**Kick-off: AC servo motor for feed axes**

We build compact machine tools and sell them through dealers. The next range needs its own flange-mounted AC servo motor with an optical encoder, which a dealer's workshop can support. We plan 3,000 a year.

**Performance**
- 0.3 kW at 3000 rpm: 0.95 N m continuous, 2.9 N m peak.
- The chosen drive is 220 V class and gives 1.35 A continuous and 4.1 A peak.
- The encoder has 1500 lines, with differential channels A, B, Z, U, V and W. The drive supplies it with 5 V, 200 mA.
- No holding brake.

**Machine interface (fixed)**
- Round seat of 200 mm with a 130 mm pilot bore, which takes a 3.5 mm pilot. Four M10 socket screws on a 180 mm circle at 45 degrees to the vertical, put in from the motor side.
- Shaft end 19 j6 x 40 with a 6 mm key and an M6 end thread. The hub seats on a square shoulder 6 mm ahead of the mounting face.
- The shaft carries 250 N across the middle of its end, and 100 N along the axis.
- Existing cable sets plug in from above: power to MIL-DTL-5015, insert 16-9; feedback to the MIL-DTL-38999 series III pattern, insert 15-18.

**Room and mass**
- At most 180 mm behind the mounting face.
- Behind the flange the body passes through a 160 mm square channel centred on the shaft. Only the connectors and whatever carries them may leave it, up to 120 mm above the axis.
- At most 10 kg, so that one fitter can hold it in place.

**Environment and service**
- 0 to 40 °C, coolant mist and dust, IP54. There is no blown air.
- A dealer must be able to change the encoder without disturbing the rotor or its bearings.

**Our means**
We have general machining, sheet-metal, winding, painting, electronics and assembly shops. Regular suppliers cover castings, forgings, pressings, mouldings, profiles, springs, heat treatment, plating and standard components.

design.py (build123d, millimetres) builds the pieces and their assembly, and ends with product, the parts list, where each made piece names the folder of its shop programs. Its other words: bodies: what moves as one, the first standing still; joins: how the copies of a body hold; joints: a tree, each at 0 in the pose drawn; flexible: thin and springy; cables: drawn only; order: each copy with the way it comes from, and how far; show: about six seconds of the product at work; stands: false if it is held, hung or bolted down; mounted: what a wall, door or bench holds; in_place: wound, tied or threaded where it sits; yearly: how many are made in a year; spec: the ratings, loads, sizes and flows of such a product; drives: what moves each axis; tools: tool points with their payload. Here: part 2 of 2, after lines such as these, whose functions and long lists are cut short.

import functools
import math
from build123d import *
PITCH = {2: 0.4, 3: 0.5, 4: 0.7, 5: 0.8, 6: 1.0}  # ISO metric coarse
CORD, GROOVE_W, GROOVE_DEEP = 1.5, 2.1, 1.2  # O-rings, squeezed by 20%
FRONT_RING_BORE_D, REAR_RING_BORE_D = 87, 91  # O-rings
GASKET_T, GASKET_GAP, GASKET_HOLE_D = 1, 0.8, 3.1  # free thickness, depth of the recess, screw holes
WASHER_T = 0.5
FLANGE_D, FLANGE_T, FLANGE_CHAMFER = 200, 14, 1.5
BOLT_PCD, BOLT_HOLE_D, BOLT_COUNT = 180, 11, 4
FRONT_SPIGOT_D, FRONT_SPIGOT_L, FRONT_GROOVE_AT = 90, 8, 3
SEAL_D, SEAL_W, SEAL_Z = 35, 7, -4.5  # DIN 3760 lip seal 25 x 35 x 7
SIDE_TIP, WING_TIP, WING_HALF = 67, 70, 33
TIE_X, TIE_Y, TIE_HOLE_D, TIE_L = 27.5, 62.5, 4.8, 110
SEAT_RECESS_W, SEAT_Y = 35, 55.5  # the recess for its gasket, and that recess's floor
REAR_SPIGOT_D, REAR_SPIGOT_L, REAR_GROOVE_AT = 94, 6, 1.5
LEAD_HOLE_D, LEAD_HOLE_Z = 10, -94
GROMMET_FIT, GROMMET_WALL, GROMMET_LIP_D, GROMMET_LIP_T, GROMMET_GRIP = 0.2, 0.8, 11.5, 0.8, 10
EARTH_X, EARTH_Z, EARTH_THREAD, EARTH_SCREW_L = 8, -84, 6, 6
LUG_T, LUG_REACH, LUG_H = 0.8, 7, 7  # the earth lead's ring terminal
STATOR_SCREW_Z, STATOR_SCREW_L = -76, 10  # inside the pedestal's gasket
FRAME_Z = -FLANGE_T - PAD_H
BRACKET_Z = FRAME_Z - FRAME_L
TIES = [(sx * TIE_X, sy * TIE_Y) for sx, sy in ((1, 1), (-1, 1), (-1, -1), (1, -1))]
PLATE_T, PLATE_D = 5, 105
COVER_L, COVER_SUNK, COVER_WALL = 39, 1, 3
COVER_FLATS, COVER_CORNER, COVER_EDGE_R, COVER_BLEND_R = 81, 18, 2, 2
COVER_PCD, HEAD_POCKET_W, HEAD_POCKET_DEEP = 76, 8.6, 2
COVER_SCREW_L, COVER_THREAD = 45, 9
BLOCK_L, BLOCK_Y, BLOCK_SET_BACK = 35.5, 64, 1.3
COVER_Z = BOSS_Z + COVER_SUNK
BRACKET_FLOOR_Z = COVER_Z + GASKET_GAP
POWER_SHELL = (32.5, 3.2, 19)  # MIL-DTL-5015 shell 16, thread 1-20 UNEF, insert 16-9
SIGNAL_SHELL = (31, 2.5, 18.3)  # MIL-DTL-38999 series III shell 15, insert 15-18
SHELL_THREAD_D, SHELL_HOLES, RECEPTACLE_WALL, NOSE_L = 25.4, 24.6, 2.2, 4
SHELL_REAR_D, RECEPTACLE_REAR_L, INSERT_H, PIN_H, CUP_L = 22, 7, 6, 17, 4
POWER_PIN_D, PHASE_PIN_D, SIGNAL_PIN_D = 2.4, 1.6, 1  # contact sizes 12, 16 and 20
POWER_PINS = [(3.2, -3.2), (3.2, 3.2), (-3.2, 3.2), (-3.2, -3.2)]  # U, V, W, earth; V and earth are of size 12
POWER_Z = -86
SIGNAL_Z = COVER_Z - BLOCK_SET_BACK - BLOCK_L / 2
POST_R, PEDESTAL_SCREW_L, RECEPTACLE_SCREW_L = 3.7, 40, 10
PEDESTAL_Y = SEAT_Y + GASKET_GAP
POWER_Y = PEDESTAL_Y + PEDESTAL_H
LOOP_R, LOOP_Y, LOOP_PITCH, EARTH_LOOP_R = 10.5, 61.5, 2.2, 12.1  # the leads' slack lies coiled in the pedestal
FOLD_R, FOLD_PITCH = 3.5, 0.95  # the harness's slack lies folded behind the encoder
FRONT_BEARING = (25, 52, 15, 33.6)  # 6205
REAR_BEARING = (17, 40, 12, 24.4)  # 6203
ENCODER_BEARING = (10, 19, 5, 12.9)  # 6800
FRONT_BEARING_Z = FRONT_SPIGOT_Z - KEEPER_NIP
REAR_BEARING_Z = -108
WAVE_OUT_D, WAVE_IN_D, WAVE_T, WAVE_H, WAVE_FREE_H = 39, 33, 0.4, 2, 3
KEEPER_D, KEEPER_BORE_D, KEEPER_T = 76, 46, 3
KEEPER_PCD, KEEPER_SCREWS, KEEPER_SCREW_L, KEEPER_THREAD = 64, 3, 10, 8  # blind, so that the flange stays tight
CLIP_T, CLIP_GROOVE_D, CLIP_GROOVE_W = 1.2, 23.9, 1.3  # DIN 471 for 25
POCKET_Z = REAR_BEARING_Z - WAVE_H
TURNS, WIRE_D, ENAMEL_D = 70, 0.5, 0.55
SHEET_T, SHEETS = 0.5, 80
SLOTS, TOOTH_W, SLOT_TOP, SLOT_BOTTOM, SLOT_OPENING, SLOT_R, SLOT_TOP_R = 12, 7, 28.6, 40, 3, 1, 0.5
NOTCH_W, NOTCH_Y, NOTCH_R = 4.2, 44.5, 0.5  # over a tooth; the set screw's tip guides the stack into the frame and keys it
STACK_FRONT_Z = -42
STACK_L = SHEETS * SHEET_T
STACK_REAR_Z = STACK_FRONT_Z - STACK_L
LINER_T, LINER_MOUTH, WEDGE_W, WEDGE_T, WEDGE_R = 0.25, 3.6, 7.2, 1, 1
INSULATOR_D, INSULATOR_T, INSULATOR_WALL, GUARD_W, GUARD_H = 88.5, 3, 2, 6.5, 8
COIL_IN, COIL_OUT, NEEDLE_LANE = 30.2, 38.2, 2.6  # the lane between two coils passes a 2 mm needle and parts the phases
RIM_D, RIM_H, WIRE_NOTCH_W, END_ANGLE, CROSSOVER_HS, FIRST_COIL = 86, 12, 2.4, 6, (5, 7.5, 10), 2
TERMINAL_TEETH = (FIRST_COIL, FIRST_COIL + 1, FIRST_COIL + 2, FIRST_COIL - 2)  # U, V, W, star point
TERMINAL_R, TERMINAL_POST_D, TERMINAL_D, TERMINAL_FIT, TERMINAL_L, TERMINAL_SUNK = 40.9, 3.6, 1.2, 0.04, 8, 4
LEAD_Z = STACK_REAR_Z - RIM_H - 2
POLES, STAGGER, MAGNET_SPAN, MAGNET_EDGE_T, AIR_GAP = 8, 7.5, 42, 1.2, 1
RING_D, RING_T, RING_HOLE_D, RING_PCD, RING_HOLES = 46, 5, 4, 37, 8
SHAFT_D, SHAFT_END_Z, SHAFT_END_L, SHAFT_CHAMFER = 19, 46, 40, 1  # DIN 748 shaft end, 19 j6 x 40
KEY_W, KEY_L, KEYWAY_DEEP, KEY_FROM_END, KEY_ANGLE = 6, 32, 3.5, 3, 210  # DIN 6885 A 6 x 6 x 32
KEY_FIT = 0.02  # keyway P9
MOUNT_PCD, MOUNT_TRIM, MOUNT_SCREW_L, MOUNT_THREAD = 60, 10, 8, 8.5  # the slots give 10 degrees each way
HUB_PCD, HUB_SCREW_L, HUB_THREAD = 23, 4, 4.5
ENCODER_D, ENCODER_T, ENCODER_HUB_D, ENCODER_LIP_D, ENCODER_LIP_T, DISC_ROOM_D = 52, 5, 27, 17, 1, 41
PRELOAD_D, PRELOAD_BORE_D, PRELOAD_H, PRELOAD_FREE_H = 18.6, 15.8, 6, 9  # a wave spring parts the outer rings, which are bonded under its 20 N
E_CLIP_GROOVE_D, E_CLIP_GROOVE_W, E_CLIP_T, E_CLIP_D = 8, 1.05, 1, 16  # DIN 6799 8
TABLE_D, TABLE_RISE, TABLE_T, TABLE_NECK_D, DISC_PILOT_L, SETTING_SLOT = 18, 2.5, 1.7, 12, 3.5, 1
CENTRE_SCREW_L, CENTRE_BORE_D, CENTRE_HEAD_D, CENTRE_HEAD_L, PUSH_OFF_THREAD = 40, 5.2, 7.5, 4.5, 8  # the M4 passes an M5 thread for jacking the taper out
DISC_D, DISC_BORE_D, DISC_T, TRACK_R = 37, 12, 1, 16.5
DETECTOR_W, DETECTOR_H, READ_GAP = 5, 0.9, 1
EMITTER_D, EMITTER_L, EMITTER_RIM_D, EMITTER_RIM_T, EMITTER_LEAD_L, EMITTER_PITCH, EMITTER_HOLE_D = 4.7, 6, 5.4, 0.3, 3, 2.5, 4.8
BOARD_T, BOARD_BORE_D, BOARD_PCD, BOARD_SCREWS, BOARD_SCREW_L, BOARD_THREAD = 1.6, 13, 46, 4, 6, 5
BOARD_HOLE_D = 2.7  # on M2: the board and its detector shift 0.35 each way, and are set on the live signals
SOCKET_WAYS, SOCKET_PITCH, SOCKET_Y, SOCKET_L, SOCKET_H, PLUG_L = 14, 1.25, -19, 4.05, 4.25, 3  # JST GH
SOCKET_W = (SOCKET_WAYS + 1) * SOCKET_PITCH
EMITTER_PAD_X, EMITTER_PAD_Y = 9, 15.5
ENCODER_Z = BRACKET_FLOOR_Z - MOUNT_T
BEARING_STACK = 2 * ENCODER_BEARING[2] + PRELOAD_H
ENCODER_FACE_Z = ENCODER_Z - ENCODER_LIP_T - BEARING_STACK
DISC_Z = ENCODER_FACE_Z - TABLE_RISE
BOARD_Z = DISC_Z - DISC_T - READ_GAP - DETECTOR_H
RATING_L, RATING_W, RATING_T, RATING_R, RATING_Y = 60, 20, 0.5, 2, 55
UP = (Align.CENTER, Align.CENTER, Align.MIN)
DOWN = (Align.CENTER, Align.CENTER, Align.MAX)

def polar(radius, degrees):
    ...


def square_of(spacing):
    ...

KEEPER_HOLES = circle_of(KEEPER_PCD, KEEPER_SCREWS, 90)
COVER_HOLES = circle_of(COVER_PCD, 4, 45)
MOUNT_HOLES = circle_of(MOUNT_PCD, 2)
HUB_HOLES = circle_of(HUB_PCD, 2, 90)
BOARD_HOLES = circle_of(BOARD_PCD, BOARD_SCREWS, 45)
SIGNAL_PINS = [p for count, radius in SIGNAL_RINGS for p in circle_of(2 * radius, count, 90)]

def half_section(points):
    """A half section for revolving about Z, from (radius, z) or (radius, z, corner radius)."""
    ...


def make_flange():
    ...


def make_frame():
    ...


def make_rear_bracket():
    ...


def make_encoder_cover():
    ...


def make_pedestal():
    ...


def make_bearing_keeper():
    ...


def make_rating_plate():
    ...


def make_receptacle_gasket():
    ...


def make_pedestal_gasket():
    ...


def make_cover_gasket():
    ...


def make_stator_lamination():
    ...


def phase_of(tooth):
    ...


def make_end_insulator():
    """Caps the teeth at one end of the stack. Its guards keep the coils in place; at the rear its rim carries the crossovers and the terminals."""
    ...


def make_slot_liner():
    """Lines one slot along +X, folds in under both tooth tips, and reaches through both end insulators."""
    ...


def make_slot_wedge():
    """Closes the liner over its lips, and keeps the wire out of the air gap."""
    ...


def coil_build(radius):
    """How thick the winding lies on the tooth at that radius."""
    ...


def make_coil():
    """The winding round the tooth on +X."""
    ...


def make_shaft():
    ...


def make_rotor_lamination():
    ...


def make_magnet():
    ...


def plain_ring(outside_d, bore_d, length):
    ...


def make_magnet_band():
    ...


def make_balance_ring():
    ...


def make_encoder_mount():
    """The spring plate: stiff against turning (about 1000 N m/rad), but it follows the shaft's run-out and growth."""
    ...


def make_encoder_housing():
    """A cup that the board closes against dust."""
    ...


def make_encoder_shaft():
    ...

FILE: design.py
def make_main_board():
    with BuildPart() as board:
        with BuildSketch():
            Circle(ENCODER_D / 2)
            Circle(BOARD_BORE_D / 2, mode=Mode.SUBTRACT)
            with Locations(*BOARD_HOLES):
                Circle(BOARD_HOLE_D / 2, mode=Mode.SUBTRACT)
        extrude(amount=BOARD_T)
    return board.part


# ================================================================ Bought parts

def receptacle(sizes, pins, key):
    """Box-mount shell with its insert; the origin lies under its plate. pins: place and diameter; key: a polarising rib is added, a keyway subtracted."""
    plate, thickness, height = sizes
    top, thread, rear = thickness + height, SHELL_THREAD_D / 2, SHELL_REAR_D / 2
    bore = thread - RECEPTACLE_WALL
    with BuildPart() as shell:
        with BuildSketch():
            RectangleRounded(plate, plate, (plate - SHELL_HOLES) / 2)
        extrude(amount=thickness)
        revolve(half_section([(0, -RECEPTACLE_REAR_L), (rear, -RECEPTACLE_REAR_L), (rear, 1), (thread - 0.7, 1), (thread - 0.7, thickness + 2),
                              (thread, thickness + 2.7), (thread, top - NOSE_L, 2 * NOSE_L), (bore + 0.7, top, 0.5), (bore, top), (bore, INSERT_H),
                              (0, INSERT_H)]), Axis.Z)
        with Locations((0, -bore, INSERT_H)):
            Box(2, 2, top - INSERT_H - 2 * (key == Mode.ADD), align=UP, mode=key)
        with Locations(*square_of(SHELL_HOLES)):
            Hole(3.2 / 2)
        for at, pin_d in pins:
            with Locations(at):
                Hole(pin_d / 2 - 0.02)
    return shell.part


def contact(pin_d):
    with BuildPart() as pin:
        r, cup = pin_d / 2, -RECEPTACLE_REAR_L
        revolve(half_section([(0, PIN_H), (r, PIN_H, 0.8 * r), (r, cup), (r + 0.4, cup), (r + 0.4, cup - CUP_L), (0, cup - CUP_L)]), Axis.Z)
    return pin.part


def make_power_receptacle():
    return receptacle(POWER_SHELL, zip(POWER_PINS, 2 * (PHASE_PIN_D, POWER_PIN_D)), Mode.ADD)


def make_feedback_receptacle():
    return receptacle(SIGNAL_SHELL, [(at, SIGNAL_PIN_D) for at in SIGNAL_PINS], Mode.SUBTRACT)


def ball_track(bearing, play=0.0):
    """The room that a bearing's balls sweep."""
    bore, outside, width, _ = bearing
    with BuildPart() as track:
        with Locations((0, 0, width / 2)):
            Torus((bore + outside) / 4, 0.28 * (outside - bore) / 2 + play)
    return track.part


def inner_ring(bearing):
    bore, _, width, ring = bearing
    with BuildPart() as part:
        Cylinder(ring / 2, width, align=UP)
        Hole(bore / 2)
        add(ball_track(bearing, 0.02), mode=Mode.SUBTRACT)
    return part.part


def outer_ring(bearing):
    """The outer ring with the balls and the seals, which lie a little below its faces."""
    bore, outside, width, ring = bearing
    with BuildPart() as part:
        Cylinder(outside / 2, width, align=UP)
        chamfer(part.edges().filter_by(GeomType.CIRCLE), 0.3)
        Hole(ring / 2 + 0.3)
        with Locations((0, 0, 0), (0, 0, width)):
            Cylinder(outside / 2 - 0.12 * (outside - bore), 0.4, mode=Mode.SUBTRACT)
        add(ball_track(bearing))
    return part.part


def pan_screw(size, length):
    """ISO 7045."""
    head, high = {2: (4, 1.6), 3: (5.6, 2.4), 4: (8, 3.1)}[size]
    with BuildPart() as screw:
        revolve(half_section([(0, high), (head / 2, high, high / 2), (head / 2, 0), (size / 2, 0), (size / 2, 0.12 * size - length),
                              (0.38 * size, -length), (0, -length)]), Axis.Z)
        with BuildSketch(Plane.XY.offset(high)):
            Rectangle(size, size / 4)
            Rectangle(size / 4, size)
        extrude(amount=-0.55 * high, mode=Mode.SUBTRACT)
    return screw.part


def cap_screw(size, length):
    """ISO 4762."""
    head, key = {3: (5.5, 2.5), 4: (7, 3)}[size]
    with BuildPart() as screw:
        revolve(half_section([(0, size), (0.45 * head, size), (head / 2, 0.9 * size), (head / 2, 0), (size / 2, 0),
                              (size / 2, 0.12 * size - length), (0.38 * size, -length), (0, -length)]), Axis.Z)
        with BuildSketch(Plane.XY.offset(size)):
            RegularPolygon(key / 2, 6, major_radius=False)
        extrude(amount=-0.55 * size, mode=Mode.SUBTRACT)
    return screw.part


def set_screw(size, length):
    """ISO 4026."""
    with BuildPart() as screw:
        revolve(half_section([(0, 0), (size / 2, 0), (size / 2, 0.12 * size - length), (0.38 * size, -length), (0, -length)]), Axis.Z)
        with BuildSketch():
            RegularPolygon(size / 4, 6, major_radius=False)
        extrude(amount=-0.39 * length, mode=Mode.SUBTRACT)
    return screw.part


def o_ring(bore):
    with BuildPart() as ring:
        Torus((bore + CORD) / 2, CORD / 2)
    return ring.part


def make_shaft_seal():
    outer, lip = SEAL_D / 2 + 0.04, FRONT_BEARING[0] / 2 - 0.15
    with BuildPart() as seal:
        revolve(half_section([(outer - 0.5, 0), (outer, 0.8), (outer, SEAL_W), (lip + 1.5, SEAL_W), (lip + 1.2, 4), (lip, 2), (lip + 1, 0.8),
                              (lip + 2.5, 0.8), (lip + 2.7, SEAL_W - 1.6), (outer - 1.6, SEAL_W - 1.6), (outer - 1.6, 0)]), Axis.Z)
    return seal.part


def make_circlip():
    with BuildPart() as clip:
        with BuildSketch():
            with Locations((-0.6, 0)):
                Circle(CLIP_GROOVE_D / 2 + 2)
            with Locations((CLIP_GROOVE_D / 2 + 1.6, 0)):
                RectangleRounded(4.4, 10, 1.5)
            Circle(CLIP_GROOVE_D / 2, mode=Mode.SUBTRACT)
            Rectangle(CLIP_GROOVE_D, 1.5, align=(Align.MIN, Align.CENTER), mode=Mode.SUBTRACT)
            with Locations(*[(CLIP_GROOVE_D / 2 + 1.8, y) for y in (-2.8, 2.8)]):
                Circle(1, mode=Mode.SUBTRACT)
        extrude(amount=CLIP_T)
    return clip.part


def make_e_clip():
    with BuildPart() as clip:
        with BuildSketch():
            Circle(E_CLIP_D / 2)
            Circle(E_CLIP_GROOVE_D / 2, mode=Mode.SUBTRACT)
            Rectangle(E_CLIP_D, 0.82 * E_CLIP_GROOVE_D, align=(Align.MIN, Align.CENTER), mode=Mode.SUBTRACT)
        extrude(amount=E_CLIP_T)
    return clip.part


def make_wave_washer():
    """Four waves, drawn at the fitted height."""
    span, swing = (WAVE_OUT_D + WAVE_IN_D) / 4, (WAVE_H - WAVE_T) / 2
    wave = [(x, swing * (1 + math.cos(2 * math.pi * x / span))) for x in (span * k / 8 for k in range(-10, 11))]
    with BuildPart() as washer:
        with BuildSketch(Plane.XZ):
            with BuildLine():
                Spline(*wave)
                Spline(*[(x, z + WAVE_T) for x, z in wave])
                for x, z in (wave[0], wave[-1]):
                    Line((x, z), (x, z + WAVE_T))
            make_face()
        extrude(amount=WAVE_OUT_D, both=True)
        Cylinder(WAVE_OUT_D / 2, 4 * WAVE_H, mode=Mode.INTERSECT)
        Hole(WAVE_IN_D / 2)
    return washer.part


def make_key():
    with BuildPart() as key:
        with BuildSketch(Plane.YZ):
            SlotOverall(KEY_L, KEY_W + KEY_FIT, rotation=90)
        extrude(amount=KEY_W)
    return key.part


def make_terminal_pin():
    with BuildPart() as pin:
        Cylinder((TERMINAL_D + TERMINAL_FIT) / 2, TERMINAL_L, align=UP)
        chamfer(pin.edges().filter_by(GeomType.CIRCLE), 0.2)
    return pin.part


def slab(width, length, high):
    with BuildPart() as part:
        Box(width, length, high, align=UP)
    return part.part


def make_emitter():
    """TO-46 can with its lens; the origin lies in the face of the rim that bears on the housing."""
    can, rim = EMITTER_D / 2, EMITTER_RIM_D / 2
    with BuildPart() as emitter:
        revolve(half_section([(0, -EMITTER_RIM_T), (rim, -EMITTER_RIM_T), (rim, 0), (can, 0), (can, EMITTER_L, 1), (0, EMITTER_L)]), Axis.Z)
        with Locations((0, 0, -EMITTER_RIM_T)), GridLocations(EMITTER_PITCH, 0, 2, 1):
            Box(0.5, 0.5, EMITTER_LEAD_L, align=DOWN)
    return emitter.part


def make_harness_socket():
    with BuildPart() as socket:
        Box(SOCKET_W + 2, SOCKET_L, SOCKET_H, align=UP)
        with Locations((0, 0.5, 0.6)):
            Box(SOCKET_W, SOCKET_L - 1, SOCKET_H - 1.2, align=UP, mode=Mode.SUBTRACT)
    return socket.part


def make_harness_plug():
    with BuildPart() as plug:
        with Locations((0, 0.5, 0.6)):
            Box(SOCKET_W, SOCKET_L - 1, SOCKET_H - 1.2, align=UP)
        with Locations((0, (SOCKET_L + PLUG_L) / 2, 0.3)):
            Box(SOCKET_W + 1, PLUG_L, SOCKET_H - 0.3, align=UP)
    return plug.part


def make_lead_grommet():
    neck, bore, lip = (LEAD_HOLE_D + GROMMET_FIT) / 2, LEAD_HOLE_D / 2 - GROMMET_WALL, GROMMET_LIP_D / 2
    end = -GROMMET_GRIP - GROMMET_LIP_T
    with BuildPart() as grommet:
        revolve(half_section([(bore, GROMMET_LIP_T, 0.5), (lip, GROMMET_LIP_T), (lip, 0), (neck, 0), (neck, -GROMMET_GRIP), (lip, -GROMMET_GRIP),
                              (neck - 0.2, end), (bore, end, 0.3)]), Axis.Z)
    return grommet.part


def make_earth_lug():
    with BuildPart() as lug:
        with BuildSketch():
            Circle(4)
            Rectangle(3.6, LUG_REACH, align=(Align.CENTER, Align.MIN))
            Circle(4.3 / 2, mode=Mode.SUBTRACT)
        extrude(amount=LUG_T)
        with Locations((0, LUG_REACH)):
            Cylinder(1.8, LUG_H, align=UP)
    return lug.part


# ================================================================ Assembly

AXIS_H = FLANGE_D / 2
MOTOR = Location(Plane((0, 0, AXIS_H), x_dir=(0, 1, 0), z_dir=(1, 0, 0)))  # the shaft along +x, the receptacles up


def ahead(z, xy=(0, 0), turn=0):
    """A place at station z for a piece that faces the output end."""
    return MOTOR * Pos(*xy, z) * Rot(0, 0, turn)


def behind(z, xy=(0, 0)):
    """A place at station z for a piece that faces the rear."""
    return MOTOR * Pos(*xy, z) * Rot(0, 180, 0)


def on_top(y, z, xy=(0, 0)):
    """A place at height y over station z for a piece that faces up."""
    return MOTOR * Pos(0, y, z) * Rot(-90, 0, 0) * Pos(*xy)


def radial(z, turn, radius):
    """A place at station z for a piece that faces outward."""
    return ahead(z, turn=turn) * Pos(radius, 0) * Rot(0, 90, 0)


TEETH = [360 * k / SLOTS for k in range(SLOTS)]
STACK_Z = STACK_FRONT_Z - STACK_L / 2
SHEET_ZS = [STACK_FRONT_Z - (k + 1) * SHEET_T for k in range(SHEETS)]
MAGNET_PLACES = [(z, KEY_ANGLE + 360 * k / POLES + shift) for z, shift in ((STACK_Z, 0), (STACK_REAR_Z, STAGGER)) for k in range(POLES)]
ENCODER_BEARING_ZS = [ENCODER_FACE_Z, ENCODER_FACE_Z + ENCODER_BEARING[2] + PRELOAD_H]
GASKET_BITE = (GASKET_T - GASKET_GAP) / 2
EMITTER_Z = ENCODER_FACE_Z + ENCODER_T
SOCKET_Z = BOARD_Z - BOARD_T

if __name__ == "__main__":
    stator_sheet, rotor_sheet, liner, coil, magnet = make_stator_lamination(), make_rotor_lamination(), make_slot_liner(), make_coil(), make_magnet()
    insulator, wedge, balance_ring, gasket = make_end_insulator(), make_slot_wedge(), make_balance_ring(), make_receptacle_gasket()
    lock_washer = plain_ring(9, 4.3, WASHER_T)
    assembly = Compound(children=[
        ahead(0) * make_flange(),  # Flange-1
        ahead(FRAME_Z) * make_frame(),  # Frame-1
        ahead(BRACKET_Z) * make_rear_bracket(),  # Rear bracket-1
        ahead(COVER_Z) * make_encoder_cover(),  # Encoder cover-1
        on_top(PEDESTAL_Y, POWER_Z) * make_pedestal(),  # Pedestal-1
        radial(STACK_Z, 0, WING_HALF) * Pos(0, RATING_Y) * make_rating_plate(),  # Rating plate-1
        *[behind(z, xy) * lock_washer for z, holes in ((BRACKET_Z - PLATE_T, TIES), (FRONT_BEARING_Z - KEEPER_T, KEEPER_HOLES))
          for xy in holes],  # Lock washer
        *[behind(BRACKET_Z - PLATE_T - WASHER_T, xy) * pan_screw(4, TIE_L) for xy in TIES],  # Tie screw
        *[behind(COVER_Z - COVER_L + HEAD_POCKET_DEEP, xy) * pan_screw(4, COVER_SCREW_L) for xy in COVER_HOLES],  # Cover screw
        ahead(FRAME_Z - FRONT_GROOVE_AT - GROOVE_W / 2) * o_ring(FRONT_RING_BORE_D),  # Front O-ring-1
        ahead(BRACKET_Z + REAR_GROOVE_AT + GROOVE_W / 2) * o_ring(REAR_RING_BORE_D),  # Rear O-ring-1
        ahead(COVER_Z - GASKET_BITE) * make_cover_gasket(),  # Cover gasket-1
        ahead(SEAL_Z) * make_shaft_seal(),  # Shaft seal-1
        *[ahead(z) * stator_sheet for z in SHEET_ZS],  # Stator lamination
        *[ahead(STACK_Z, turn=a + 180 / SLOTS) * liner for a in TEETH],  # Slot liner
        *[radial(STACK_Z, a + 180 / SLOTS, SLOT_TOP + LINER_T) * wedge for a in TEETH],  # Slot wedge
        ahead(STACK_FRONT_Z) * insulator,  # End insulator-1
        behind(STACK_REAR_Z) * insulator,  # End insulator-2
        *[ahead(STACK_Z, turn=a) * coil for a in TEETH],  # Coil
        *[behind(STACK_REAR_Z - RIM_H + TERMINAL_SUNK, polar(TERMINAL_R, TEETH[k])) * make_terminal_pin() for k in TERMINAL_TEETH],  # Terminal pin
        on_top(NOTCH_Y + STATOR_SCREW_L, STATOR_SCREW_Z) * set_screw(4, STATOR_SCREW_L),  # Stator screw-1
        ahead(0, turn=KEY_ANGLE) * make_shaft(),  # Shaft-1
        ahead(SHAFT_END_Z - KEY_FROM_END - KEY_L / 2, turn=KEY_ANGLE) * Pos(SHAFT_D / 2 - KEYWAY_DEEP, 0) * make_key(),  # Key-1
        *[ahead(z, turn=KEY_ANGLE) * rotor_sheet for z in SHEET_ZS],  # Rotor lamination
        *[ahead(z, turn=a) * magnet for z, a in MAGNET_PLACES],  # Magnet
        ahead(STACK_REAR_Z) * make_magnet_band(),  # Magnet band-1
        *[ahead(z, turn=KEY_ANGLE) * balance_ring for z in (STACK_FRONT_Z, STACK_REAR_Z - RING_T)],  # Balance ring
        ahead(FRONT_BEARING_Z) * inner_ring(FRONT_BEARING),  # Front bearing inner ring-1
        ahead(FRONT_BEARING_Z) * outer_ring(FRONT_BEARING),  # Front bearing outer ring-1
        ahead(FRONT_BEARING_Z + FRONT_BEARING[2]) * make_circlip(),  # Circlip-1
        ahead(FRONT_BEARING_Z - KEEPER_T) * make_bearing_keeper(),  # Bearing keeper-1
        *[behind(FRONT_BEARING_Z - KEEPER_T - WASHER_T, xy) * pan_screw(4, KEEPER_SCREW_L) for xy in KEEPER_HOLES],  # Keeper screw
        ahead(REAR_BEARING_Z) * inner_ring(REAR_BEARING),  # Rear bearing inner ring-1
        ahead(REAR_BEARING_Z) * outer_ring(REAR_BEARING),  # Rear bearing outer ring-1
        ahead(POCKET_Z) * make_wave_washer(),  # Wave washer-1
        on_top(SEAT_Y, LEAD_HOLE_Z) * make_lead_grommet(),  # Lead grommet-1
        on_top(SEAT_Y, EARTH_Z, (EARTH_X, 0)) * Rot(0, 0, 90) * make_earth_lug(),  # Earth lug-1
        on_top(SEAT_Y + LUG_T, EARTH_Z, (EARTH_X, 0)) * lock_washer,  # Lock washer-8
        on_top(SEAT_Y + LUG_T + WASHER_T, EARTH_Z, (EARTH_X, 0)) * pan_screw(4, EARTH_SCREW_L),  # Earth screw-1
        on_top(SEAT_Y - GASKET_BITE, POWER_Z) * make_pedestal_gasket(),  # Pedestal gasket-1
        *[on_top(y - GASKET_GAP - GASKET_BITE, z) * gasket for y, z in ((POWER_Y, POWER_Z), (BLOCK_Y, SIGNAL_Z))],  # Receptacle gasket
        on_top(POWER_Y, POWER_Z) * make_power_receptacle(),  # Power receptacle-1
        *[on_top(POWER_Y, POWER_Z, xy) * contact(POWER_PIN_D) for xy in POWER_PINS[1::2]],  # Power contact
        *[on_top(POWER_Y, POWER_Z, xy) * contact(PHASE_PIN_D) for xy in POWER_PINS[::2]],  # Small power contact
        *[on_top(POWER_Y + POWER_SHELL[1], POWER_Z, xy) * pan_screw(3, PEDESTAL_SCREW_L) for xy in square_of(SHELL_HOLES)],  # Pedestal screw
        on_top(BLOCK_Y, SIGNAL_Z) * make_feedback_receptacle(),  # Feedback receptacle-1
        *[on_top(BLOCK_Y, SIGNAL_Z, xy) * contact(SIGNAL_PIN_D) for xy in SIGNAL_PINS],  # Feedback contact
        *[on_top(BLOCK_Y + SIGNAL_SHELL[1], SIGNAL_Z, xy) * pan_screw(3, RECEPTACLE_SCREW_L) for xy in square_of(SHELL_HOLES)],  # Receptacle screw
        ahead(ENCODER_Z) * make_encoder_mount(),  # Encoder mount-1
        ahead(ENCODER_Z) * make_encoder_housing(),  # Encoder housing-1
        *[ahead(BRACKET_FLOOR_Z, xy) * pan_screw(2, HUB_SCREW_L) for xy in HUB_HOLES],  # Hub screw
        *[behind(ENCODER_Z, xy) * plain_ring(7, 3.2, WASHER_T) for xy in MOUNT_HOLES],  # Mount washer
        *[behind(ENCODER_Z - WASHER_T, xy) * cap_screw(3, MOUNT_SCREW_L) for xy in MOUNT_HOLES],  # Mount screw
        *[ahead(z) * inner_ring(ENCODER_BEARING) for z in ENCODER_BEARING_ZS],  # Encoder bearing inner ring
        *[ahead(z) * outer_ring(ENCODER_BEARING) for z in ENCODER_BEARING_ZS],  # Encoder bearing outer ring
        ahead(ENCODER_FACE_Z + ENCODER_BEARING[2]) * plain_ring(PRELOAD_D, PRELOAD_BORE_D, PRELOAD_H),  # Preload spring-1
        ahead(ENCODER_FACE_Z) * make_encoder_shaft(),  # Encoder shaft-1
        ahead(ENCODER_FACE_Z + BEARING_STACK) * make_e_clip(),  # E-clip-1
        behind(DISC_Z - DISC_PILOT_L + CENTRE_HEAD_L) * cap_screw(4, CENTRE_SCREW_L),  # Centre screw-1
        behind(DISC_Z) * plain_ring(DISC_D, DISC_BORE_D, DISC_T),  # Code disc-1
        behind(EMITTER_Z, (0, TRACK_R)) * make_emitter(),  # Emitter-1
        behind(BOARD_Z) * make_main_board(),  # Main board-1
        ahead(BOARD_Z, (0, TRACK_R)) * slab(DETECTOR_W, DETECTOR_W, DETECTOR_H),  # Photodetector-1
        *[behind(SOCKET_Z, xy) * pan_screw(2, BOARD_SCREW_L) for xy in BOARD_HOLES],  # Board screw
        behind(SOCKET_Z, (0, SOCKET_Y)) * Rot(0, 0, 180) * make_harness_socket(),  # Harness socket-1
        behind(SOCKET_Z, (0, SOCKET_Y)) * Rot(0, 0, 180) * make_harness_plug(),  # Harness plug-1
    ])


# ================================================================ Product

def copies(name, count, first=1):
    return [f"{name}-{k}" for k in range(first, first + count)]


def spot(x, y, z):
    """A point of the motor in the product's frame."""
    return [round(z, 2), round(x, 2), round(AXIS_H + y, 2)]


def way(x, y, z):
    return [round(z, 3), round(x, 3), round(y, 3)]


FRONT, REAR, ABOVE, BELOW = way(0, 0, 1), way(0, 0, -1), way(0, 1, 0), way(0, -1, 0)


def put(names, side, travel):
    return {"put": [names] if isinstance(names, str) else names, "from": side, "travel": travel}


def wire(d, finish, *points):
    return {"d": d, "finish": finish, "through": [["stator", at, heading] for at, heading in points]}


PHASE_COLOURS = ("red plastic", "white plastic", "black plastic")


def over_stack(radius, degrees, height, heading=90):
    """A point at that height behind the stack; heading 0 points outward, 90 round the axis."""
    return spot(*polar(radius, degrees), STACK_REAR_Z - height), way(*polar(1, degrees + heading), 0)


def crossover(tooth):
    """From the end of one coil to the start of the next in its phase."""
    height, rim = CROSSOVER_HS[phase_of(tooth)], (RIM_D + ENAMEL_D) / 2 + 0.1
    first, last, coil = 360 * tooth / SLOTS + END_ANGLE, 360 * (tooth + 3) / SLOTS - END_ANGLE, min(height, INSULATOR_T + coil_build(COIL_OUT) - 1)
    return wire(ENAMEL_D, "copper", over_stack(COIL_OUT - 0.3, first - 1, coil, 0), over_stack(rim - 1.8, first - 0.5, height, 0),
                *[over_stack(rim, first + 2 + (last - first - 4) * k / 6, height) for k in range(7)],
                over_stack(rim - 1.8, last + 0.5, height, 180), over_stack(COIL_OUT - 0.3, last + 1, coil, 180))


def coil_tail(tooth, terminal):
    """From a phase's first or last coil to the terminal pin on that tooth; from a neighbour it runs along the top of the rim."""
    start, end, top = 360 * tooth / SLOTS, 360 * terminal / SLOTS, RIM_H + ENAMEL_D
    along = [over_stack(TERMINAL_R + 1, start + (end - start) * k / 3, top, math.copysign(90, end - start)) for k in (1, 2) if tooth != terminal]
    return wire(ENAMEL_D, "copper", (over_stack(COIL_OUT - 2, start, INSULATOR_T + coil_build(COIL_OUT - 2) - 0.2)[0], REAR), *along,
                over_stack(TERMINAL_R, end, top, math.copysign(90, end - start) if along else 0))


def solder_cup(y, z, pin):
    return spot(pin[0], y - RECEPTACLE_REAR_L - CUP_L, z - pin[1])


def loop(radius, y, degrees):
    """A point and heading on a circle inside the pedestal; 0 degrees lies to the rear."""
    rearward_by, aside = polar(1, degrees)
    return spot(-radius * aside, y, POWER_Z - radius * rearward_by), way(-rearward_by, 0, aside)


def phase_lead(phase):
    side = 1 - phase
    x, y = LOOP_PITCH * side, LOOP_Y + LOOP_PITCH * (2 - phase)
    terminal = spot(*polar(TERMINAL_R, TEETH[TERMINAL_TEETH[phase]]), LEAD_Z)
    return wire(1.6, PHASE_COLOURS[phase], (terminal, way(-side, 0, 0) if side else ABOVE),
                *[(spot(x + 7 * side, COIL_OUT - 2, LEAD_Z), way(-side, 0, 0))] * abs(side),
                *[(spot(x, at, LEAD_Z), ABOVE) for at in (SEAT_Y - GROMMET_GRIP - 2, y - 4)],
                *[loop(LOOP_R, y, a) for a in range(45, 226 + 45 * phase, 45)], (solder_cup(POWER_Y, POWER_Z, POWER_PINS[phase]), ABOVE))


def earth_lead():
    """The one with the most slack of the four, so that it is the last to be pulled taut."""
    y = LOOP_Y + 3 * LOOP_PITCH
    return wire(1.8, "green plastic", (spot(EARTH_X - LUG_REACH, SEAT_Y + LUG_H, EARTH_Z), ABOVE),
                *[loop(EARTH_LOOP_R, y + k / 8, 135 + 45 * k) for k in range(7)], (solder_cup(POWER_Y, POWER_Z, POWER_PINS[3]), ABOVE))


def harness_wire(k):
    """From the plug back over the encoder and up the block: long enough to be plugged in with the cover held 50 mm off."""
    pin, lane = sorted(SIGNAL_PINS[:SOCKET_WAYS])[k], k - (SOCKET_WAYS - 1) / 2
    y, z = SOCKET_Y - SOCKET_L / 2 - PLUG_L, SOCKET_Z - SOCKET_H / 2
    return wire(0.9, ("blue plastic", "yellow plastic")[k % 2], (spot(lane * SOCKET_PITCH, y, z), BELOW),
                (spot(lane * SOCKET_PITCH, y - FOLD_R, z - FOLD_R), REAR), (spot(lane * SOCKET_PITCH, y, z - 2 * FOLD_R), ABOVE),
                (spot(lane * FOLD_PITCH, TRACK_R, z - 2 * FOLD_R), ABOVE), (spot(lane * FOLD_PITCH, COVER_FLATS / 2, SIGNAL_Z - pin[1] / 2), ABOVE),
                (solder_cup(BLOCK_Y, SIGNAL_Z, pin), ABOVE))


def emitter_wire(side):
    """Round the housing's rim to its pad on the board."""
    x, rim, tip = side * EMITTER_PAD_X, ENCODER_D / 2, EMITTER_Z + EMITTER_RIM_T + EMITTER_LEAD_L - 0.5
    return wire(0.6, "red plastic" if side > 0 else "black plastic", (spot(side * EMITTER_PITCH / 2, TRACK_R, tip), way(side, 0, 0)),
                *[(spot(x, rim, z), REAR) for z in (EMITTER_Z, SOCKET_Z)], (spot(x, (rim + EMITTER_PAD_Y) / 2, SOCKET_Z - FOLD_R), BELOW),
                (spot(x, EMITTER_PAD_Y, SOCKET_Z), FRONT))


def long_screw(size, length, grams):
    return {"bought": f"pan head machine screw DIN 7985 M{size} x {length}, class 8.8", "material": "steel", "finish": "blackened steel", "grams": grams,
            "threads": [{"male": True, "d": size, "pitch": PITCH[size], "from": [0, 0, 0], "to": [0, 0, -length]}]}


PAINT = "#2b281b paint"
POWER_UNIT = "circular receptacle MS3102E16-9P, 4 pins, 500 V 13 A, conductive plating"
SIGNAL_UNIT = "circular box-mount receptacle, 38999 series III pattern, insert 15-18P, 18 crimp pins, 7.5 A, conductive plating"
PLUG_UNIT = "keyed wire-to-board connector, 14 ways, 1.25 pitch, 1 A"
ROTOR = ["Shaft-1", "Key-1", *copies("Rotor lamination", SHEETS), *copies("Magnet", 2 * POLES), "Magnet band-1", *copies("Balance ring", 2),
         "Front bearing inner ring-1", "Rear bearing inner ring-1", "Circlip-1", "Encoder shaft-1", "Centre screw-1",
         *copies("Encoder bearing inner ring", 2), "E-clip-1", "Code disc-1"]
POWER_CONTACTS = [*copies("Power contact", 2), *copies("Small power contact", 2)]
SIGNAL_CONTACTS = copies("Feedback contact", len(SIGNAL_PINS))

product = {
    "name": "AC servo motor, 0.3 kW, flange-mounted",
    "yearly": 3000,
    "pieces": {
        "Flange": {"folder": "flange", "material": "cast iron", "finish": PAINT},
        "Frame": {"folder": "frame", "material": "aluminium 6063-T6", "finish": PAINT},
        "Rear bracket": {"folder": "rear_bracket", "material": "aluminium A356", "finish": PAINT},
        "Encoder cover": {"folder": "encoder_cover", "material": "aluminium A380", "finish": PAINT},
        "Pedestal": {"folder": "pedestal", "material": "aluminium A380", "finish": PAINT},
        "Rating plate": {"folder": "rating_plate", "material": "aluminium 5052-H32", "finish": "aluminium"},
        "Shaft": {"folder": "shaft", "material": "steel C45", "finish": "steel"},
        # the sheets of both stacks are insulated by a phosphate film
        "Stator lamination": {"folder": "stator_lamination", "material": "electrical steel M400-50A", "finish": "steel"},
        "Rotor lamination": {"folder": "rotor_lamination", "material": "electrical steel M400-50A", "finish": "steel"},
        "End insulator": {"folder": "end_insulator", "material": "PBT-GF30 V0", "finish": "#e4dcc4 plastic"},
        "Slot liner": {"folder": "slot_liner", "material": "PET", "finish": "white plastic"},

        "Slot wedge": {"folder": "slot_wedge", "material": "PET", "finish": "white plastic"},
        "Balance ring": {"folder": "balance_ring", "material": "brass C360", "finish": "brass"},
        "Bearing keeper": {"folder": "bearing_keeper", "material": "mild steel S235", "finish": "zinc steel"},
        "Encoder mount": {"folder": "encoder_mount", "material": "stainless spring steel 301", "finish": "stainless steel"},
        "Encoder housing": {"folder": "encoder_housing", "material": "aluminium 6061-T6", "finish": "aluminium"},
        "Encoder shaft": {"folder": "encoder_shaft", "material": "stainless steel 303", "finish": "stainless steel"},
        "Main board": {"folder": "main_board", "material": "FR4", "finish": "green plastic"},
        "Cover gasket": {"folder": "cover_gasket", "material": "rubber NBR", "finish": "black rubber"},
        "Pedestal gasket": {"folder": "pedestal_gasket", "material": "rubber NBR", "finish": "black rubber"},
        "Receptacle gasket": {"folder": "receptacle_gasket", "material": "rubber NBR", "finish": "black rubber"},
        # the wire is bought and wound on the tooth; its turns are drawn as one solid
        "Coil": {"bought": f"enamelled copper wire {WIRE_D} mm grade 2 class F, {TURNS} turns", "material": "copper", "finish": "copper", "grams": 14.5},
        "Terminal pin": {"bought": f"knurled solder pin {TERMINAL_D} x {TERMINAL_L}, tinned brass", "material": "brass", "finish": "zinc steel", "grams": 0.08},
        "Magnet": {"bought": "sintered NdFeB arc magnet N35SH, 17 x 20 x 3, plated", "material": "NdFeB", "finish": "chrome", "grams": 6.3},
        "Magnet band": {"bought": "resin-impregnated glass banding tape 0.25 mm", "material": "glass fibre", "finish": "#c9b66a plastic", "grams": 3},
        # all bearings are sealed and greased; their balls and seals are drawn as one with the outer ring
        "Front bearing inner ring": {"bought": "BEARING 6205"},
        "Front bearing outer ring": {"bought": "BEARING 6205"},
        "Rear bearing inner ring": {"bought": "BEARING 6203"},
        "Rear bearing outer ring": {"bought": "BEARING 6203"},
        "Encoder bearing inner ring": {"bought": "BEARING 6800"},
        "Encoder bearing outer ring": {"bought": "BEARING 6800"},
        "Circlip": {"bought": "circlip DIN 471 25 x 1.2", "material": "spring steel", "finish": "blackened steel", "grams": 1.9, "flexible": True},
        "E-clip": {"bought": "DIN6799 8"},
        "Wave washer": {"bought": f"wave washer {WAVE_IN_D} x {WAVE_OUT_D} x {WAVE_T} for bearing 6203, free height {WAVE_FREE_H}, 100 N", "material": "spring steel",
                        "finish": "blackened steel", "grams": 1.1, "flexible": True},
        "Preload spring": {"bought": f"crest-to-crest wave spring {PRELOAD_BORE_D} x {PRELOAD_D}, free height {PRELOAD_FREE_H}, 20 N at {PRELOAD_H}",
                           "material": "stainless spring steel", "finish": "stainless steel", "grams": 0.7},
        "Key": {"bought": "parallel key DIN 6885 A 6 x 6 x 32", "material": "steel C45", "finish": "steel", "grams": 8.7},
        "Shaft seal": {"bought": "radial lip seal DIN 3760 A 25 x 35 x 7 NBR", "material": "rubber NBR", "finish": "black rubber", "grams": 5},
        "Front O-ring": {"bought": f"ORING {FRONT_RING_BORE_D}x{CORD}"},
        "Rear O-ring": {"bought": f"ORING {REAR_RING_BORE_D}x{CORD}"},
        # the contacts sit in an insulating rubber insert, which is drawn as one with the shell
        "Power receptacle": {"bought": POWER_UNIT, "material": "aluminium", "finish": "#37341a paint", "grams": 26},
        "Power contact": {"bought": POWER_UNIT, "material": "brass", "finish": "brass", "grams": 1.2},
        "Small power contact": {"bought": POWER_UNIT, "material": "brass", "finish": "brass", "grams": 0.6},
        "Feedback receptacle": {"bought": SIGNAL_UNIT, "material": "aluminium", "finish": "#1b1910 paint", "grams": 25},
        "Feedback contact": {"bought": SIGNAL_UNIT, "material": "brass", "finish": "brass", "grams": 0.25},
        "Lead grommet": {"bought": "silicone rubber grommet for a 10 mm hole, grip 10", "material": "silicone rubber", "finish": "black rubber", "grams": 0.4},
        "Earth lug": {"bought": "ring terminal M4, 1.5 mm2", "material": "copper", "finish": "zinc steel", "grams": 0.8},
        "Code disc": {"bought": f"glass encoder disc {DISC_D} x {DISC_BORE_D} x {DISC_T}, 1500 lines, index and 8-pole commutation tracks", "material": "glass",
                      "finish": "clear", "grams": 2.4},
        # Its reticle is on the chip and all its cells lie within 1.9 x 3.1 mm, inside the emitter's beam. Each channel compares two opposite
        # cells, with hysteresis, and the chip regulates the emitter's current.
        "Photodetector": {"bought": "phased-array optical encoder chip 5 x 5, 1500 lines, outputs A B Z U V W, 5 V, -40 to 120 C", "material": "epoxy",
                          "finish": "black plastic", "grams": 0.06},
        "Emitter": {"bought": "850 nm encoder LED, TO-46 with isolated can and collimating lens, parallel beam of 4 mm, 50 mA, -40 to 125 C",
                    "material": "steel", "finish": "zinc steel", "grams": 0.3},
        "Harness socket": {"bought": PLUG_UNIT, "material": "PA6", "finish": "#e4dcc4 plastic", "grams": 0.4},
        "Harness plug": {"bought": PLUG_UNIT, "material": "PA6", "finish": "white plastic", "grams": 0.4},
        "Tie screw": long_screw(4, TIE_L, 9.6),
        "Lock washer": {"bought": "DIN137 M4", "finish": "blackened steel"},
        "Cover screw": long_screw(4, COVER_SCREW_L, 5),
        "Keeper screw": {"bought": f"ISO7045 M4x{KEEPER_SCREW_L}", "finish": "blackened steel"},
        "Stator screw": {"bought": f"ISO4026 M4x{STATOR_SCREW_L}", "finish": "blackened steel"},
        "Earth screw": {"bought": f"ISO7045 M4x{EARTH_SCREW_L}"},
        "Pedestal screw": long_screw(3, PEDESTAL_SCREW_L, 2.1),
        "Receptacle screw": {"bought": f"ISO7045 M3x{RECEPTACLE_SCREW_L}", "finish": "blackened steel"},
        "Centre screw": {"bought": f"ISO4762 M4x{CENTRE_SCREW_L}"},
        "Mount screw": {"bought": f"ISO4762 M3x{MOUNT_SCREW_L}"},
        "Mount washer": {"bought": "ISO7089 M3"},
        "Hub screw": {"bought": f"ISO7045 M2x{HUB_SCREW_L}"},
        "Board screw": {"bought": f"ISO7045 M2x{BOARD_SCREW_L}"},
    },
    "bodies": {"stator": ["Flange-1"], "rotor": ROTOR},
    "joins": [
        # screws without a lock washer are set with a removable thread-locking compound, which is listed as no join
        # each stack is glued into one pack on a mandrel, by dots of adhesive between its sheets; the wound stator is dipped in varnish
        *[[f"{stack} lamination-{k}", f"{stack} lamination-{k + 1}", "glue"] for stack in ("Stator", "Rotor") for k in range(1, SHEETS)],
        *[[sheet, "Frame-1", "press"] for sheet in copies("Stator lamination", SHEETS)],
        ["End insulator-1", "Stator lamination-1", "glue"], ["End insulator-2", f"Stator lamination-{SHEETS}", "glue"],
        *[[f"Slot liner-{k}", f"Coil-{k}", "glue"] for k in range(1, SLOTS + 1)],
        *[[f"Slot wedge-{k}", f"Slot liner-{k}", "glue"] for k in range(1, SLOTS + 1)],
        *[[coil, "End insulator-2", "tie"] for coil in copies("Coil", SLOTS)],  # wound over both insulators
        *[[pin, "End insulator-2", "press"] for pin in copies("Terminal pin", len(TERMINAL_TEETH))],
        *[[piece, "Shaft-1", "press"] for piece in (*copies("Rotor lamination", SHEETS), *copies("Balance ring", 2), "Front bearing inner ring-1",
                                                    "Rear bearing inner ring-1", "Key-1")],
        # each magnet is glued to all the sheets under it, and the band is wound over all magnets
        *[[f"Magnet-{k + 1}", f"Rotor lamination-{SHEETS // 4 + k // POLES * SHEETS // 2}", "glue"] for k in range(2 * POLES)],
        ["Magnet band-1", "Magnet-1", "tie"],
        ["Shaft seal-1", "Flange-1", "press"], ["Lead grommet-1", "Frame-1", "press"],
        *[[pin, f"{name} receptacle-1", "press"] for name, pins in (("Power", POWER_CONTACTS), ("Feedback", SIGNAL_CONTACTS)) for pin in pins],
        ["Rating plate-1", "Frame-1", "glue"],
        *[[ring, "Encoder shaft-1", "press"] for ring in copies("Encoder bearing inner ring", 2)],
        *[[ring, "Encoder housing-1", "glue"] for ring in copies("Encoder bearing outer ring", 2)],
        ["Code disc-1", "Encoder shaft-1", "glue"],
        ["Emitter-1", "Encoder housing-1", "glue"], ["Photodetector-1", "Main board-1", "solder"], ["Harness socket-1", "Main board-1", "solder"],
    ],
    "joints": [{"name": "shaft", "type": "hinge", "on": "stator", "moves": "rotor", "at": spot(0, 0, 0), "axis": FRONT}],
    "drives": [{"joint": "shaft", "by": ["Coil-1", "Magnet-1"], "rated": 0.95, "peak": 2.9, "speed": 18000, "brake": False}],
    "tools": [{"on": "Shaft-1", "at": spot(0, 0, SHAFT_END_Z - SHAFT_END_L / 2), "payload_kg": 25}],
    # The servo drive stands in its cabinet; it has the fuses and the overload trip, and its torque-off input is the stop.
    # The motor has no brake, fan or thermal switch.
    # Motor rail: the drive's inverter, 220 V class, 1.35 A rated, 4.1 A peak -> power receptacle U, V, W (13 A) -> three leads of
    #   0.5 mm2 -> terminal pins -> four coils a phase in series -> the star point's pin. Its fourth pin earths the frame by a lead of 0.75 mm2.
    #   Flange, bracket, cover, pedestal and both receptacles are earthed through their joint faces, which are masked from the paint.
    # Encoder rail: the drive's 5 V, 200 mA -> feedback receptacle (7.5 A) -> harness of 14 wires and keyed plug (1 A) -> main board.
    # Emitter: about 10 mA, 23 mA at most.
    "cables": [
        *[phase_lead(phase) for phase in range(3)],
        *[coil_tail(tooth, tooth) for tooth in TERMINAL_TEETH[:3]],
        *[crossover(FIRST_COIL + k) for k in range(SLOTS - 3)],
        *[coil_tail(TERMINAL_TEETH[3] + k, TERMINAL_TEETH[3]) for k in (-1, 0, 1)],
        earth_lead(),
        *[harness_wire(k) for k in range(SOCKET_WAYS)],
        *[emitter_wire(side) for side in (1, -1)],
    ],
    "order": [
        {"group": "wound stator", "steps": [
            {"put": ["Stator lamination-1"]},
            *[put(sheet, REAR, 5) for sheet in copies("Stator lamination", SHEETS - 1, 2)],
            put(copies("Slot liner", SLOTS), REAR, 50), put("End insulator-1", FRONT, 10), put("End insulator-2", REAR, 10),
            put(copies("Terminal pin", len(TERMINAL_TEETH)), REAR, 10),
            {"put": copies("Coil", SLOTS), "in_place": "wound"}, put(copies("Slot wedge", SLOTS), REAR, 65)]},
        # The set screw goes in first. At 150 C the frame has 0.2 of play, so the stator is turned until its notch finds the screw, and drops in.
        {"group": "frame", "steps": [
            {"put": ["Frame-1"]}, put("Stator screw-1", ABOVE, 30), put("@wound stator", REAR, 90), put("Lead grommet-1", ABOVE, 30),
            put("Rating plate-1", way(1, 0, 0), 45)]},
        {"group": "rotor pack", "steps": [
            {"put": ["Rotor lamination-1"]}, *[put(sheet, REAR, 5) for sheet in copies("Rotor lamination", SHEETS - 1, 2)]]},
        {"group": "rotor", "steps": [
            {"put": ["Shaft-1"]}, put("Balance ring-1", REAR, 90), put("@rotor pack", REAR, 85), put("Balance ring-2", REAR, 45),
            *[put(f"Magnet-{k + 1}", way(*polar(1, a), 0), 15) for k, (z, a) in enumerate(MAGNET_PLACES)],
            {"put": ["Magnet band-1"], "in_place": "wound"},
            put("Bearing keeper-1", FRONT, 80), put(["Front bearing inner ring-1", "Front bearing outer ring-1"], FRONT, 75),
            put("Circlip-1", FRONT, 60), put(["Rear bearing inner ring-1", "Rear bearing outer ring-1"], REAR, 30)]},
        {"group": "bracket", "steps": [{"put": ["Rear bracket-1"]}, put("Rear O-ring-1", FRONT, 15), put("Wave washer-1", FRONT, 20)]},
        {"group": "encoder shaft", "steps": [
            {"put": ["Encoder shaft-1"]}, put(["Encoder bearing inner ring-1", "Encoder bearing outer ring-1"], FRONT, 35),
            put("Preload spring-1", FRONT, 30), put(["Encoder bearing inner ring-2", "Encoder bearing outer ring-2"], FRONT, 25),
            put("E-clip-1", way(-1, 0, 0), 20)]},
        # the plug is crimped to the harness and goes in just before the cover closes
        {"group": "main board", "steps": [
            {"put": ["Main board-1"]}, put("Photodetector-1", FRONT, 10), put(["Harness socket-1", "Harness plug-1"], REAR, 10)]},
        {"group": "encoder", "steps": [
            {"put": ["Encoder housing-1"]}, put("Emitter-1", FRONT, 25), put("@encoder shaft", REAR, 40), put("Code disc-1", REAR, 10),
            put("@main board", REAR, 10), put(copies("Board screw", BOARD_SCREWS), REAR, 15),
            put("Encoder mount-1", FRONT, 20), put(copies("Hub screw", len(HUB_HOLES)), FRONT, 20)]},
        # the receptacle comes with its harness made and tested; the plug drops through the block
        {"group": "cover", "steps": [
            {"put": ["Encoder cover-1"]}, put("Receptacle gasket-2", ABOVE, 10), put(["Feedback receptacle-1", *SIGNAL_CONTACTS], ABOVE, 20),
            put(copies("Receptacle screw", 4), ABOVE, 35)]},
        {"put": ["Flange-1"]}, put("Front O-ring-1", REAR, 12), put("@rotor", REAR, 75),
        put(copies("Lock washer", KEEPER_SCREWS, 5), REAR, 110), put(copies("Keeper screw", KEEPER_SCREWS), REAR, 120),
        put("@frame", REAR, 120), put("@bracket", REAR, 40), put(copies("Lock washer", 4), REAR, 25), put(copies("Tie screw", 4), REAR, 130),
        put("Shaft seal-1", FRONT, 55),
        put("Earth lug-1", ABOVE, 20), put("Lock washer-8", ABOVE, 20), put("Earth screw-1", ABOVE, 25),
        put("Pedestal gasket-1", ABOVE, 20), put("Pedestal-1", ABOVE, 20), put("Receptacle gasket-1", ABOVE, 10),
        put(["Power receptacle-1", *POWER_CONTACTS], ABOVE, 20), put(copies("Pedestal screw", 4), ABOVE, 65),
        put("@encoder", REAR, 20), put("Centre screw-1", REAR, 55),
        put(copies("Mount washer", len(MOUNT_HOLES)), REAR, 35), put(copies("Mount screw", len(MOUNT_HOLES)), REAR, 40),
        put("Cover gasket-1", REAR, 40), put("@cover", REAR, 40), put(copies("Cover screw", 4), REAR, 55),
        put("Key-1", way(*polar(1, KEY_ANGLE), 0), 15),
    ],
    "show": [{"move": {"shaft": 90}, "seconds": 0.8}, {"move": {"shaft": 180}, "seconds": 0.8}, {"move": {"shaft": -180}, "seconds": 1.4},
             {"move": {"shaft": 1440}, "seconds": 3, "steady": True}],
    "stands": False,
    "mounted": ["Flange-1"],
    "spec": {"grams": 8600,
             "volts": 220, "watts": 300, "ip": 54, "mates": [["Flange-1", f"PCD {BOLT_PCD}"]],
             "loads": [{"on": "Shaft-1", "newtons": 250, "way": way(0, -1, 0), "at": spot(0, 0, SHAFT_END_Z - SHAFT_END_L / 2)},
                       {"on": "Shaft-1", "newtons": 100, "way": REAR, "at": spot(0, 0, SHAFT_END_Z)}]},
}
